**Hand-over after customer visit: radiator pressure cap**

A motorcycle maker needs a bayonet pressure cap for its radiators, for new machines and spares. It must hold pressure so the coolant boils later, release excess to the overflow bottle, and let coolant return on cooling. We expect 500,000 a year. It is a cheap product, so cost matters a great deal.

**The customer's neck (fixed)**
- 43 mm over the cams; locking faces 4.7 mm below the rim, with lead-in ramps and stops.
- Two opposite notches, 11 mm wide and 38 mm across their floors.
- Rim lip from 30 to 36 mm in diameter; 30 mm bore.
- Inner seat 16 ±0.5 mm below the rim, touching on a 23 mm circle. Inside it, 18 mm across and 5 mm deep is free.
- Overflow pipe of 6 mm bore, between rim and seat.

**Targets**
- Release at 110 kPa gauge, within 90 to 125 kPa, with a passage no smaller than the overflow pipe.
- Return path open by 10 kPa below atmosphere, passing 0.2 litre in 10 minutes; shut at rest.
- No leak at the rim with 30 kPa back pressure from the overflow hose.
- Closed by a gloved hand with no more than 2 N·m.
- At most 65 mm across, 5 mm above the rim when closed (a removable cowl sits over it), and 50 g.
- Equal parts glycol and water, -40 to 130 °C, for ten years.
- Nothing may come loose when the cap is off.

# The design

## What the neck and the pressure ask for

The cap has three jobs: seal the rim, hold 110 kPa at the inner seat, and let coolant back through that seat.

- **Valve force.** The 23 mm circle encloses 415 mm², so release at 110 kPa needs 0.11 × 415 = 45.7 N.
- **Overflow passage.** A 6 mm pipe has 28 mm² of bore. The valve matches that after 28 / (π × 23) = 0.4 mm of lift.
- **Return flow.** 0.2 litre in 10 minutes is 0.33 ml/s. Through 4.5 mm² that is only 75 mm/s, so a small passage will do.
- **Rim.** 30 kPa over the 30 mm bore lifts with 21 N. The top seal must press harder than that all round.

## Choosing the layout

| Question | Chosen | Alternative | Why it loses |
|---|---|---|---|
| How do the seals meet the neck? | Shell turns on a centre rivet; seals stand still | Seals fixed to the shell | With rubber friction of 0.8, the seals add 0.8 × (46 × 11.5 + 80 × 16.5) = 1.5 N·m to about 0.8 at the lugs: over 2 N·m |
| What presses the rim gasket? | Thin spring disc | Rigid backing | Closing takes up about 0.8 mm, over half of a 1.5 mm gasket |
| What guides the pressure valve? | Bell round the spring, with the cup sliding on its flange | Centre post | The return valve needs the middle. A 5 mm post leaves a 4.1 mm ring inside the spring; the return stem's head is 7 mm wide |
| How stiff is the main spring? | 1.6 mm wire, 5.4 N/mm | 1.8 mm wire, same outside and coils, 9.0 N/mm | ±0.5 mm of seat depth moves release by ±11 kPa instead of ±6.5; only 15 kPa is allowed above nominal |

## Gripping the cams

The shell is a 1 mm drawn pan, 45.8 mm across with a 43.8 mm bore. Two ears bring it to 58.5 mm and give the fingers their lever. Two lugs, 9.8 mm wide, reach in to 40.2 mm across. They pass the neck's notches, 11 mm wide and 38 mm across. Their bends are coined to 0.4 mm inside radius, so each lug is flat out to the cam's 43 mm edge.

At full valve lift the lugs carry about 57 N from the spring, 80 N from the rim and 21 N from back pressure, or 79 N each. If tolerances draw the cap 0.3 mm further, I estimate 130 N at the rim and so 104 N a lug. With the load at the tip, 2.3 mm from the wall's middle, bending is then 104 × 2.3 / (9.8 × 1² / 6) = 146 MPa. Annealed 304 yields at about 205 MPa cold, but only about 160 at 130 °C. That leaves under a tenth on an estimated load, so the rim's force must be measured, and cut if it is higher, before release. In 0.8 mm sheet the same load would give 219 MPa, past yield in the piece that holds scalding coolant down. The thicker sheet costs about 5 g, and its coined bend cracks more easily. The lugs still need a load test.

## Sealing the rim

The free cap has 3.8 mm between gasket face and lug face. The neck has 4.7 mm, so the cams draw the cap down 0.9 mm after first touch. The 0.2 mm spring disc takes up most of this by bending back over the shell's centre recess. I estimate about 80 N at the lip, to be tested.

Bending a flat disc into a cone compresses its rim round the circumference, and thin strip may wrinkle. A ring rib 24 mm across and 0.5 mm deep stiffens it, inside the lip's 30 mm bore.

The gasket is 38.6 mm across, which covers the 36 mm lip. At its centre the bell's boss squeezes it from 1.5 to 1.2 mm, and its 5 mm bore stretches over the 5.4 mm rivet shank. That closes the leak path through the shell's hole.

## Holding and releasing 110 kPa

The spring is 16.5 mm outside with 3.5 working coils and is 20.7 mm long when free. With the cap off it is held at 13.7 mm. The seat pushes the valve back 1.5 mm, to 12.2 mm, and the force becomes 8.5 × 5.38 = 45.7 N.

That 1.5 mm also matters for life: the seat carries the spring, and the cup's stops do not, even with a deep seat and some set in the rubber.

The valve can lift another 2.1 mm before the cup's corner meets the bell's flange. The spring is then 10.1 mm long, against 5.5 × 1.6 = 8.8 mm solid. Six indents in the cup's skirt catch the flange when the cap is off, so the valve stays captive under 38 N.

The cup and its gasket are 25.5 mm across, to keep clear of the overflow pipe's mouth. The plays of shell, rivet and cup can add up to 0.4 + 0.1 + 0.25 = 0.75 mm off centre, which still leaves (30 - 25.5) / 2 - 0.75 = 1.5 mm. A 28.5 mm cup would leave nothing. The small cup's rounded corner lies under the 23 mm seat circle, so a 0.5 mm disc backs the gasket there. At worst the seat lands 0.5 mm inside the gasket's edge.

## Letting coolant back

A small valve sits inside the large one. Its disc seals on a 12.8 mm bead against the inner band of the same lower gasket, and coolant pressure shuts it tighter. Its spring gives 0.375 × 1.4 = 0.53 N over 129 mm², so it starts to open at 4 kPa. It can lift 1.2 mm, but flow lowers the pressure across the disc, so in use it opens only as far as the flow needs. Fully open it reaches 4.3 mm below the seat, where 5 mm is free. Sideways the 15.9 mm disc has 1.05 mm, but the plays can reach 0.75 + 0.35 = 1.1 mm, so the disc must be made slightly smaller.

Coolant enters by four half-round notches, 1.7 mm wide, in the edge of the bell's flange (4.5 mm²) and passes between a 3.7 mm stem and a 4.4 mm eyelet bore (4.5 mm²). The stem stops on the corners of a square collar, so the bore stays open.

## Materials and processes at 500,000 a year

Press tools, heading dies and automatic coiling pay at this volume.

| Piece | Material | Process and what it asks |
|---|---|---|
| Shell | 304, 1 mm | Blank, draw, trim, pierce, tumble, fold and coin lugs; reliefs beside the lugs |
| Centre rivet | 304 | Cold head, anneal; hollow tail rolled over at assembly |
| Spring disc | Hard 301 strip, 0.2 mm | Blank, pierce, coin rib; shallow flanks, burr away from rubber |
| Upper gasket | EPDM | Cut from sheet; flat, one thickness |
| Bell | 304, 0.5 mm | Draw in two stages, trim, then pierce and notch |
| Valve cup | 304, 0.5 mm | Draw, restrike floor, pierce; indent at assembly |
| Backing disc | 304, 0.5 mm | Blank, pierce and dish to match the cup's floor |
| Lower gasket | EPDM | Compression mould; flash kept at the back edge |
| Eyelet | Brass C260, 0.35 mm | Draw with anneals; soft barrel for rolling |
| Vacuum disc | 304, 0.35 mm | Form, coin bead, pierce, polish |
| Vacuum stem | Brass C260 | Cold form, anneal; tip riveted at assembly |
| Both springs | 301 spring wire | Coil and relieve stress; main spring ground, preset and load tested |

No catalogue parts are needed. Strip, wire and rubber are bought as stock.

## Building it from two stacks

1. Lay the backing disc and the lower gasket on the cup, push the eyelet through and roll it over.
2. Pass the stem, with its spring, through the eyelet from inside the cup. Rivet the vacuum disc to its tip.
3. Stack shell, spring disc, upper gasket and bell on the centre rivet, and roll its tail. Check that the shell turns.
4. Drop in the main spring, press the cup over the bell's flange and indent the skirt.
5. Test release (97 to 118 kPa passes), leakage and return on a master neck.

## Check against the brief

| Target | Verdict |
|---|---|
| Release at 90 to 125 kPa | To be tested. 110 nominal, 103 to 116 over the seat's tolerance; see below |
| Passage of 28 mm² | Met at nominal sizes only: reached at the seat at 0.4 mm lift, about 115 kPa. The cup leaves 196 mm² in the neck's bore and, with its skirt right across the pipe's mouth and 0.75 mm off centre, π × 6 × 1.5 = 28 mm² into the pipe. Nothing is left for tolerances, so these must be added up and the plays cut to suit |
| Return by 10 kPa, 0.2 litre in 10 min, shut at rest | Met by calculation, once the vacuum disc is made smaller to clear the neck: opens at about 4 kPa, and the flow asked for is only 75 mm/s in the passage |
| Rim tight at 30 kPa | To be tested: estimated 80 N, or 36 N if the cams pull 0.3 mm less, against 21 N |
| Closing at 2 N·m or less | To be tested: estimated 1.3 N·m with the ramps |
| 65 mm across, 5 mm above rim | Met: 58.5 and about 3.5 mm |
| 50 g | Met: about 45 g |
| Coolant, temperature, ten years | To be tested, chiefly rubber set |
| Nothing loose when off | Captive as drawn: riveted, rolled or indented, the indents overlapping the flange by 0.4 mm at worst. Strength not shown: pull tests needed |
| Cheap | Not costed: prices for tools, pieces and assembly are needed before release |

**Weak spots still open**

- The cup has no long guide. A spring pushing 1.7 mm off centre tips the valve at 110 × (1 - 1.7 / 11.5) = 94 kPa. With the deepest seat as well, that falls to about 88 kPa, below the limit. To pass at 97 kPa the push must stay within 11.5 × (1 - 97 / 110) = 1.4 mm of centre, so the spring's room in bell and cup must be tightened. Ground spring ends and a test of every cap must guard this. On a master neck with a 16 mm seat, only 97 to 118 kPa may pass, which leaves room for the seat's ±6.5 kPa but may cost some scrap. At the low end only 97 - 6.5 - 90 = 0.5 kPa is left for ageing, so that limit must rise by whatever release falls in the ten-year test.
- The stiffness of 301 wire varies, so the spring's free length is trimmed on the load test.
- The lug bend's inside radius is only 0.4 of the 1 mm sheet's thickness. First-off shells need checking for cracks.
- The eyelet has no shoulder, so the rolling tool's stop sets the gasket's squeeze.
- Release depends on the real seat circle and cam height, which should be measured on production necks.

design.py (build123d, millimetres) builds the pieces and their assembly, and ends with product, the parts list, where each made piece names the folder of its shop programs. Its other words: bodies: what moves as one, the first standing still; joins: how the copies of a body hold; joints: a tree, each at 0 in the pose drawn; stops: copies that meet at the end of a range; springs: their two ends; order: each copy with the way it comes from, and how far; show: about six seconds of the product at work; set: formed after fitting; part_of: the larger machine; yearly: how many are made in a year; spec: the ratings, loads, sizes and flows of such a product.

FILE: design.py
"""Bayonet radiator pressure cap, 1.1 bar. It lies upside down on its shell, lugs on x, ears on y."""
import math

from build123d import *


# Filler neck
RELEASE_BAR = 1.1
NECK_D, NECK_DEPTH, NECK_PLAY = 43, 16, 0.4  # over the cams, rim to seat, and room a side in the shell
SEAT_D, CAM_H = 23, 4.7  # the valve's sealing circle, and rim to the cams' locking faces

# Shell
SHELL_T, SHELL_H, SHELL_R = 1, 7.7, 2.4
SHELL_D = NECK_D + 2 * (NECK_PLAY + SHELL_T)
OVER_EARS, EAR_D, EAR_BLEND = 58.5, 15.2, 3.5
LUG_W, LUG_GAP, LUG_CORNER = 9.8, 40.2, 0.4  # the lugs hook under the cams of the 43 mm neck, which carry the lead-in ramps
LUG_R = NECK_PLAY  # coined, so that the lug is flat out to the cam's edge
RELIEF_DEPTH, RELIEF_FLAT, RELIEF_W, RELIEF_R = 1.2, 2.4, 5.5, 1
RECESS_D, RECESS_MOUTH, RECESS_H, RECESS_R = 10, 27, 1.6, 3  # takes the rivet's head and props the spring disc
SHELL_FLEX = 0.1  # from lugs to centre when fitted

# Centre rivet: the shell turns on its journal, the top seal sits on its shank, and the bell is riveted on its tenon
RIVET_HEAD_D, RIVET_HEAD_H, RIVET_R = 8.6, 1.3, 0.3
JOURNAL_D, SHANK_D, RIVET_PLAY = 7, 5.4, 0.2  # the play of shell and spring disc in their holes, and the shell's end play
TENON_D, RIVET_SWELL = 4.1, 0.15  # as set: it has swollen to fill its hole
TAIL_D, TAIL_H, TAIL_BORE = 5.4, 0.6, 2.4  # semi-tubular

# Top seal
DISC_D = 39
DISC_T = 0.2  # level when free: the neck's rim bends it back over the recess, 0.75 at about 80 N
RIB_D, RIB_W, RIB_H, RIB_R = 24, 4, 0.6, 2  # a ring rib inside the neck's lip keeps the bent disc's rim from wrinkling
UPPER_T, UPPER_D = 1.5, 38.6  # covers the neck's 3 mm lip round its 30 mm bore
UPPER_BORE, UPPER_SQUEEZE = 5, 0.3  # stretched over the rivet's shank and squeezed by the bell's boss, it seals the rivet

# Pressure valve
CUP_T, CUP_D, CUP_H, CUP_RIM_Z = 0.5, 25.5, 7.3, 11.7  # stays 1.5 clear of the neck's 30 mm bore, and so of the overflow pipe, when 0.75 off centre
INDENTS, INDENT_AT, INDENT_H = 6, 15, 2.3
INDENT_FOOT, INDENT_TOP = (0.1, 3.4), (0.9, 2.6)  # depth and width
SINK_D, SINK_H = 11.2, 0.8  # its 45 degree wall centres the spring and the gasket
BELL_T, BELL_D, BELL_BOSS_D, STEP_W = 0.5, 19, 8, 1
BELL_PLAY, BELL_END_PLAY = 0.25, 0.05  # to the cup's wall and to its indents
PORTS, PORT_D, PORT_CIRCLE = 4, 1.7, 24  # half-round return notches in the edge of the bell's flange
BACK_T, BACK_D, BACK_NEST = 0.5, 25.5, 0.25  # backs the lower gasket under the seat; its 45 degree wall is set in to nest in the cup's sink
LOWER_T, LOWER_D, LOWER_FLAT_D, LOWER_DROP, LOWER_R = 1.7, 25.5, 20, 0.4, 0.5
LOWER_BORE, LOWER_BOSS_D, LOWER_SQUEEZE = 5.5, 10.3, 0.4  # squeezed by the eyelet's head, with room to bulge in the bore
SPRING_WIRE, SPRING_D, SPRING_COILS, SHEAR_MODULUS = 1.6, 16.5, 3.5, 76000  # ends closed and ground

# Vacuum valve
DISH_D, DISH_H, CROWN_D, CROWN_R = 15.9, 1.9, 9.5, 1.6
DISH_T = 0.35
BEAD_D, BEAD_W, BEAD_R, LIP_D, LIP_H = 12.8, 0.7, 0.6, 14.7, 0.45
TIP_D, TIP_H, TIP_R, PIP_D, PIP_DEPTH = 3.3, 1, 0.3, 1.4, 0.1
EYELET_T, EYELET_D, EYELET_HOLE, EYELET_HEAD_D, EYELET_ROLL_D = 0.35, 5.1, 5.5, 8, 6.5
STEM_D, STEM_NECK_D, STEM_HEAD_D, STEM_HEAD_H = 3.7, 2.4, 7, 1.2
COLLAR_D, COLLAR_FLATS = 5.4, 3.9  # a square under the head
LIGHT_WIRE, LIGHT_D, LIGHT_COILS, LIGHT_FREE, LIGHT_L = 0.4, 6.4, 3, 5.4, 4
VACUUM_LIFT = 1.2

# Heights in the product
RIVET_Z = RECESS_H - RIVET_PLAY
DISC_Z = RECESS_H + SHELL_T
UPPER_Z = DISC_Z + DISC_T
RIM_Z = UPPER_Z + UPPER_T
BELL_Z = RIM_Z - UPPER_SQUEEZE
BELL_H = CUP_RIM_Z + INDENT_H + BELL_END_PLAY + BELL_T - BELL_Z
JOURNAL_END, SHANK_END, GRIP = DISC_Z - RIVET_Z, BELL_Z - RIVET_Z, BELL_Z + BELL_T - RIVET_Z
BACK_Z = CUP_RIM_Z + CUP_H
LOWER_Z = BACK_Z + BACK_T
FLOOR_Z = BACK_Z - CUP_T
SPRING_Z = RIM_Z + BELL_T
SPRING_L = FLOOR_Z - SPRING_Z
DISH_Z = LOWER_Z + LOWER_T
EYELET_Z = FLOOR_Z - SINK_H - EYELET_T
EYELET_L = DISH_Z - LOWER_SQUEEZE - EYELET_Z
LIGHT_Z = EYELET_Z - LIGHT_L
COLLAR_L = LIGHT_L - VACUUM_LIFT
STEM_L = DISH_Z + DISH_H - DISH_T - LIGHT_Z

# Middle lines (radius, height) of the round pressings, from the centre hole outward, but the eyelet's from its roll to its head
DRAW_R = 2.5  # middle radius of a drawn bend, in thicknesses
EYELET_R = 1.5 * EYELET_T
BELL_WALL, CUP_WALL, EYELET_WALL = (BELL_D - BELL_T) / 2, (CUP_D - CUP_T) / 2, (EYELET_D - EYELET_T) / 2
DISC_LINE = [((SHANK_D + RIVET_PLAY) / 2, 0), ((RIB_D - RIB_W) / 2, 0), (RIB_D / 2, -RIB_H), ((RIB_D + RIB_W) / 2, 0), (DISC_D / 2, 0)]
BELL_LINE = [(TENON_D / 2, 0), (BELL_BOSS_D / 2, 0), (BELL_BOSS_D / 2 + STEP_W, UPPER_SQUEEZE), (BELL_WALL, UPPER_SQUEEZE),
             (BELL_WALL, BELL_H - BELL_T), (CUP_D / 2 - CUP_T - BELL_PLAY, BELL_H - BELL_T)]
CUP_LINE = [(EYELET_HOLE / 2, -SINK_H), (SINK_D / 2, -SINK_H), (SINK_D / 2 + SINK_H, 0), (CUP_WALL, 0), (CUP_WALL, CUP_T / 2 - CUP_H)]
BACK_LINE = [(EYELET_HOLE / 2, -SINK_H), (SINK_D / 2 - BACK_NEST, -SINK_H), (SINK_D / 2 + SINK_H - BACK_NEST, 0), (BACK_D / 2, 0)]
EYELET_LINE = [(EYELET_ROLL_D / 2, 0), (EYELET_WALL, 0), (EYELET_WALL, EYELET_L), (EYELET_HEAD_D / 2, EYELET_L)]
DISH_LINE = [(STEM_NECK_D / 2, DISH_H - DISH_T), (CROWN_D / 2, DISH_H - DISH_T), ((BEAD_D - BEAD_W) / 2, 0),
             ((BEAD_D + BEAD_W) / 2, 0), (LIP_D / 2, LIP_H), (DISH_D / 2 + DISH_T, LIP_H / 2)]
DISH_RADII = [CROWN_R, BEAD_R, BEAD_R, BEAD_R]

# Setting: the cams draw the cap 0.9 past first touch, the seat pushes the valve 1.5 off its stop, and the spring bears on it with 46 N
SEAT_Z = DISH_Z - LOWER_DROP * (SEAT_D - LOWER_FLAT_D) / (LOWER_D - LOWER_FLAT_D)
CAM_PULL = CAM_H - (SHELL_H + LUG_R - RIM_Z)
SEATING = SEAT_Z - RIM_Z - NECK_DEPTH + CAM_PULL - SHELL_FLEX
SEAT_FORCE = RELEASE_BAR / 10 * math.pi * SEAT_D ** 2 / 4
SPRING_RATE = SHEAR_MODULUS * SPRING_WIRE ** 4 / (8 * (SPRING_D - SPRING_WIRE) ** 3 * SPRING_COILS)
SPRING_FREE = round(SPRING_L - SEATING + SEAT_FORCE / SPRING_RATE, 1)

# The valve can lift 2.1 further, until the cup's corner meets the edge of the bell's flange
CUP_CORNER = (DRAW_R - 0.5) * CUP_T
VALVE_LIFT = FLOOR_Z - BELL_Z - BELL_H - CUP_CORNER + math.sqrt(CUP_CORNER ** 2 - (CUP_CORNER - BELL_PLAY) ** 2)


def pressing(line, t, radius):
    """Sheet of thickness t turned about z, along a middle line with round bends; at height 0 of the line the sheet's underside lies on z = 0."""
    with BuildPart() as part:
        with BuildSketch(Plane.XZ):
            with BuildLine():
                FilletPolyline([(r, z + t / 2) for r, z in line], radius=radius)
            trace(line_width=t)
        revolve()
    return part.part


def tube(outer, bore, height):
    """A flat ring, or the room that a coil spring takes at its fitted length."""
    with BuildPart() as part:
        with BuildSketch():
            Circle(outer / 2)
            Circle(bore / 2, mode=Mode.SUBTRACT)
        extrude(amount=height)
    return part.part


def shell_form(height):
    """The outside of the drawn pan, with its ears and the recess for the rivet."""
    with BuildPart() as form:
        with BuildSketch() as plan:
            Circle(SHELL_D / 2)
            with GridLocations(0, OVER_EARS - EAR_D, 1, 2):
                Circle(EAR_D / 2)
            ear_roots = plan.vertices().filter_by(lambda v: abs(v.Y) > EAR_D and math.isclose(math.hypot(v.X, v.Y), SHELL_D / 2))
            fillet(ear_roots, EAR_BLEND)
        extrude(amount=height)
        fillet(form.edges().group_by(Axis.Z)[0], SHELL_R)
        Cone(RECESS_MOUTH / 2, RECESS_D / 2, RECESS_H, align=(Align.CENTER, Align.CENTER, Align.MIN), mode=Mode.SUBTRACT)
        fillet(form.edges(Select.LAST).filter_by(GeomType.CIRCLE).filter_by(lambda e: e.is_closed), RECESS_R)
    return form.part


def shell_pan(height):
    with BuildPart() as pan:
        add(shell_form(height))
        offset(amount=-SHELL_T, openings=pan.faces().sort_by(Axis.Z)[-1])
    return pan.part


def make_shell(folded=True):
    """The pan with a lug on each side, between reliefs in the skirt; the lugs leave the draw die standing up."""
    wall, bend, side, low = (SHELL_D - SHELL_T) / 2, LUG_R + SHELL_T / 2, LUG_W / 2, SHELL_H - RELIEF_DEPTH
    flat = wall - bend - LUG_GAP / 2
    with BuildPart() as lugs:
        with BuildSketch(Plane.YZ):
            with BuildLine():
                if folded:
                    turn = CenterArc((wall - bend, SHELL_H), bend, 0, 90)
                    PolarLine(turn @ 1, flat, 180)
                else:
                    PolarLine((wall, SHELL_H), bend * math.pi / 2 + flat, 90)
            trace(line_width=SHELL_T)
        revolve()
        Box(2 * SHELL_D, LUG_W, 4 * SHELL_H, mode=Mode.INTERSECT)
        if folded:
            fillet(lugs.edges().filter_by(Axis.Z), LUG_CORNER)
    with BuildPart() as shell:
        add(shell_pan(SHELL_H))
        with BuildSketch(Plane.YZ) as reliefs:
            Polygon((side, low), (side + RELIEF_FLAT, low), (side + RELIEF_W, SHELL_H), (side, SHELL_H), align=None)
            fillet(reliefs.vertices().group_by(Axis.Y)[0], RELIEF_R)
            mirror(about=Plane.YZ)
        extrude(amount=SHELL_D, both=True, mode=Mode.SUBTRACT)
        add(lugs.part)
        Cylinder((JOURNAL_D + RIVET_PLAY) / 2, SHELL_H, mode=Mode.SUBTRACT)
    return shell.part


def make_centre_rivet():
    """The journal's step backs the spring disc, and the shank's length sets the upper gasket's squeeze."""
    with BuildPart() as rivet:
        with BuildSketch():
            Circle(RIVET_HEAD_D / 2)
        extrude(amount=-RIVET_HEAD_H)
        for d, end in ((JOURNAL_D, JOURNAL_END), (SHANK_D, SHANK_END), (TENON_D, GRIP)):
            with BuildSketch():
                Circle(d / 2)
            extrude(amount=end)
        with BuildSketch(Plane.XY.offset(GRIP)):
            Circle(TAIL_D / 2)
            Circle(TAIL_BORE / 2, mode=Mode.SUBTRACT)
        extrude(amount=TAIL_H)
        ends = rivet.edges().group_by(Axis.Z)
        fillet(ends[0] + ends[-1], RIVET_R)
    return rivet.part


def make_spring_disc():
    return pressing(DISC_LINE, DISC_T, RIB_R)


def make_upper_gasket():
    return tube(UPPER_D, UPPER_BORE, UPPER_T)


def make_bell():
    with BuildPart() as bell:
        add(pressing(BELL_LINE, BELL_T, DRAW_R * BELL_T))
        with BuildSketch(Plane.XY.offset(BELL_H)):
            with PolarLocations(PORT_CIRCLE / 2, PORTS):
                Circle(PORT_D / 2)
        extrude(amount=-BELL_T, mode=Mode.SUBTRACT)
    return bell.part


def make_pressure_spring():
    return tube(SPRING_D, SPRING_D - 2 * SPRING_WIRE, SPRING_L)


def indent(inset):
    """A wedge that leans in from the cup's rim: the lancing punch, or with an inset the metal that it pushes ahead."""
    rim, outside = CUP_T - CUP_H, CUP_D / 2 + CUP_T
    with BuildPart() as wedge:
        for z, (depth, width) in ((rim, INDENT_FOOT), (rim + INDENT_H, INDENT_TOP)):
            with BuildSketch(Plane.XY.offset(z)):
                with Locations((outside, 0)):
                    Rectangle(CUP_T + depth + inset, width + 2 * inset, align=(Align.MAX, Align.CENTER))
        loft()
    return wedge.part


def make_valve_cup(indented=True):
    """The indents catch the bell's flange and keep the spring preloaded while the cap is off."""
    with BuildPart() as cup:
        add(pressing(CUP_LINE, CUP_T, DRAW_R * CUP_T))
        if indented:
            with PolarLocations(0, INDENTS, INDENT_AT):
                add(indent(CUP_T))
                add(indent(0), mode=Mode.SUBTRACT)
            Cylinder(CUP_D / 2, 2 * CUP_H, mode=Mode.INTERSECT)
    return cup.part


def make_backing_disc():
    """Carries the gasket out over the cup's rounded corner, where the seat presses."""
    return pressing(BACK_LINE, BACK_T, DRAW_R * BACK_T)


def make_lower_gasket():
    with BuildPart() as gasket:
        with BuildSketch(Plane.XZ) as half:
            Polygon((LOWER_BORE / 2, -SINK_H), (LOWER_BOSS_D / 2, -SINK_H), (LOWER_BOSS_D / 2 + SINK_H, 0), (LOWER_D / 2, 0),
                    (LOWER_D / 2, LOWER_T - LOWER_DROP), (LOWER_FLAT_D / 2, LOWER_T), (LOWER_BORE / 2, LOWER_T), align=None)
            fillet(half.vertices().sort_by_distance((LOWER_D / 2, LOWER_T))[0], LOWER_R)
            fillet(half.vertices().sort_by_distance((LOWER_FLAT_D / 2, LOWER_T))[0], LOWER_D / 2)
        revolve()
    return gasket.part


def make_eyelet():
    """A hollow rivet: its head squeezes the gasket, its bore guides the stem and is the return passage."""
    return pressing(EYELET_LINE, EYELET_T, EYELET_R)


def make_vacuum_disc():
    with BuildPart() as dish:
        add(pressing(DISH_LINE, DISH_T, DISH_RADII))
        Cylinder(DISH_D / 2, 3 * DISH_H, mode=Mode.INTERSECT)
    return dish.part


def make_vacuum_stem():
    """Coolant passes round the shank. The square collar centres the spring and stops on the eyelet with its corners, leaving the bore open."""
    with BuildPart() as stem:
        with BuildSketch():
            Circle(STEM_HEAD_D / 2)
        extrude(amount=-STEM_HEAD_H)
        fillet(stem.edges().sort_by(Axis.Z)[0], TIP_R)
        with BuildSketch():
            Circle(COLLAR_D / 2)
            Rectangle(COLLAR_FLATS, COLLAR_FLATS, mode=Mode.INTERSECT)
        extrude(amount=COLLAR_L)
        with BuildSketch():
            Circle(STEM_D / 2)
        extrude(amount=STEM_L)
        with BuildSketch(Plane.XY.offset(STEM_L)):
            Circle(STEM_NECK_D / 2)
        extrude(amount=DISH_T)
        with BuildSketch(Plane.XY.offset(STEM_L + DISH_T)):
            Circle(TIP_D / 2)
        extrude(amount=TIP_H)
        fillet(stem.edges().sort_by(Axis.Z)[-1], TIP_R)
        with BuildSketch(Plane.XY.offset(STEM_L + DISH_T + TIP_H)):
            Circle(PIP_D / 2)
        extrude(amount=-PIP_DEPTH, taper=70, mode=Mode.SUBTRACT)
    return stem.part


def make_vacuum_spring():
    return tube(LIGHT_D, LIGHT_D - 2 * LIGHT_WIRE, LIGHT_L)


if __name__ == "__main__":
    assembly = Compound(children=[
        Location((0, 0, 0)) * make_shell(),  # Shell-1
        Location((0, 0, RIVET_Z)) * make_centre_rivet(),  # Centre rivet-1
        Location((0, 0, DISC_Z)) * make_spring_disc(),  # Spring disc-1
        Location((0, 0, UPPER_Z)) * make_upper_gasket(),  # Upper gasket-1
        Location((0, 0, BELL_Z)) * make_bell(),  # Bell-1
        Location((0, 0, SPRING_Z)) * make_pressure_spring(),  # Pressure spring-1
        Location((0, 0, FLOOR_Z)) * make_valve_cup(),  # Valve cup-1
        Location((0, 0, BACK_Z)) * make_backing_disc(),  # Backing disc-1
        Location((0, 0, LOWER_Z)) * make_lower_gasket(),  # Lower gasket-1
        Location((0, 0, EYELET_Z)) * make_eyelet(),  # Eyelet-1
        Location((0, 0, DISH_Z)) * make_vacuum_disc(),  # Vacuum disc-1
        Location((0, 0, LIGHT_Z)) * make_vacuum_stem(),  # Vacuum stem-1
        Location((0, 0, LIGHT_Z)) * make_vacuum_spring(),  # Vacuum spring-1
    ])

STAINLESS = {"material": "stainless steel 304", "finish": "stainless steel"}
SPRING_STEEL = {"material": "stainless spring steel 301", "finish": "stainless steel"}
BRASS = {"material": "brass C260", "finish": "brass"}
RUBBER = {"material": "rubber EPDM", "finish": "black rubber"}
UP, DOWN = [0, 0, 1], [0, 0, -1]

product = {
    "name": "Radiator pressure cap, 1.1 bar",
    "yearly": 500000,
    "part_of": "motorcycle radiator",
    "pieces": {
        "Shell": {"folder": "shell", **STAINLESS},
        "Centre rivet": {"folder": "centre_rivet", **STAINLESS, "set": True},
        "Spring disc": {"folder": "spring_disc", **SPRING_STEEL},
        "Upper gasket": {"folder": "upper_gasket", **RUBBER},
        "Bell": {"folder": "bell", **STAINLESS},
        "Pressure spring": {"folder": "pressure_spring", **SPRING_STEEL},
        "Valve cup": {"folder": "valve_cup", **STAINLESS, "set": True},
        "Backing disc": {"folder": "backing_disc", **STAINLESS},
        "Lower gasket": {"folder": "lower_gasket", **RUBBER},
        "Eyelet": {"folder": "eyelet", **BRASS, "set": True},
        "Vacuum disc": {"folder": "vacuum_disc", **STAINLESS, "finish": "polished stainless steel"},
        "Vacuum stem": {"folder": "vacuum_stem", **BRASS, "set": True},
        "Vacuum spring": {"folder": "vacuum_spring", **SPRING_STEEL},
    },
    "bodies": {
        "shell": ["Shell-1"],
        "top seal": ["Centre rivet-1", "Spring disc-1", "Upper gasket-1", "Bell-1"],
        "pressure valve": ["Valve cup-1", "Backing disc-1", "Lower gasket-1", "Eyelet-1"],
        "vacuum valve": ["Vacuum disc-1", "Vacuum stem-1"],
    },
    "joins": [["Centre rivet-1", "Bell-1", "stake"], ["Eyelet-1", "Valve cup-1", "stake"], ["Vacuum stem-1", "Vacuum disc-1", "stake"]],
    "joints": [
        {"name": "swivel", "type": "hinge", "on": "shell", "moves": "top seal", "at": [0, 0, DISC_Z], "axis": UP},
        {"name": "relief", "type": "slide", "on": "top seal", "moves": "pressure valve", "at": [0, 0, BELL_Z + BELL_H], "axis": DOWN, "range": [0, VALVE_LIFT]},
        {"name": "vacuum", "type": "slide", "on": "pressure valve", "moves": "vacuum valve", "at": [0, 0, LOWER_Z], "axis": UP, "range": [0, VACUUM_LIFT]},
    ],
    "stops": [
        {"joint": "relief", "at": 0, "between": ["Valve cup-1", "Bell-1"]},
        {"joint": "relief", "at": VALVE_LIFT, "between": ["Valve cup-1", "Bell-1"]},
        {"joint": "vacuum", "at": 0, "between": ["Vacuum disc-1", "Lower gasket-1"]},
        {"joint": "vacuum", "at": VACUUM_LIFT, "between": ["Vacuum stem-1", "Eyelet-1"]},
    ],
    "springs": [
        {"copy": "Pressure spring-1", "from": ["top seal", [0, 0, SPRING_Z]], "to": ["pressure valve", [0, 0, FLOOR_Z]]},
        {"copy": "Vacuum spring-1", "from": ["vacuum valve", [0, 0, LIGHT_Z]], "to": ["pressure valve", [0, 0, EYELET_Z]]},
    ],
    "order": [
        {"put": ["Centre rivet-1"]},
        {"put": ["Shell-1"], "from": UP, "travel": 15},
        {"put": ["Spring disc-1"], "from": UP, "travel": 15},
        {"put": ["Upper gasket-1"], "from": UP, "travel": 15},
        {"put": ["Bell-1"], "from": UP, "travel": 15},
        {"put": ["Pressure spring-1"], "from": UP, "travel": 20},
        {"group": "valve", "steps": [
            {"put": ["Valve cup-1"]},
            {"put": ["Backing disc-1"], "from": UP, "travel": 10},
            {"put": ["Lower gasket-1"], "from": UP, "travel": 10},
            {"put": ["Eyelet-1"], "from": UP, "travel": 10},
            {"put": ["Vacuum spring-1"], "from": DOWN, "travel": 15},
            {"put": ["Vacuum stem-1"], "from": DOWN, "travel": 20},
            {"put": ["Vacuum disc-1"], "from": UP, "travel": 10},
        ]},
        {"put": ["@valve"], "from": UP, "travel": 20},
    ],

    "spec": {
        "size": [SHELL_D, OVER_EARS, None],
        "grams": 45,
        "loads": [{"joint": "relief", "newtons": round(SEAT_FORCE)},
                  {"on": "Vacuum disc-1", "newtons": round(SEAT_FORCE * (BEAD_D / SEAT_D) ** 2), "way": DOWN},
                  {"in": "Spring disc-1", "bar": 0.3}],  # the top seal sees only the overflow hose's back pressure
        # the return passage from the bell's ports through the eyelet: the seats of both valves open into the radiator's neck
        "flows": [{"of": "water and glycol", "bar": 0.1, "in": [(PORT_CIRCLE - PORT_D / 2) / 2, 0, BELL_Z + BELL_H - BELL_T / 2],
                   "out": [0, (STEM_D + EYELET_D - 2 * EYELET_T) / 4, DISH_Z - 1], "open": {"vacuum": VACUUM_LIFT}}],
    },
    "show": [
        {"move": {"swivel": 90, "relief": SEATING}, "seconds": 1},  # fitted: the shell turns on the seals, which stand still on the neck
        {"move": {"relief": VALVE_LIFT}, "seconds": 1},  # hot: the pressure valve lifts
        {"move": {"relief": SEATING}, "seconds": 1},
        {"move": {"vacuum": VACUUM_LIFT}, "seconds": 1},  # cooling: the vacuum valve opens
        {"move": {"vacuum": 0}, "seconds": 1},
        {"move": {"swivel": 0, "relief": 0}, "seconds": 1},  # taken off
    ],
}
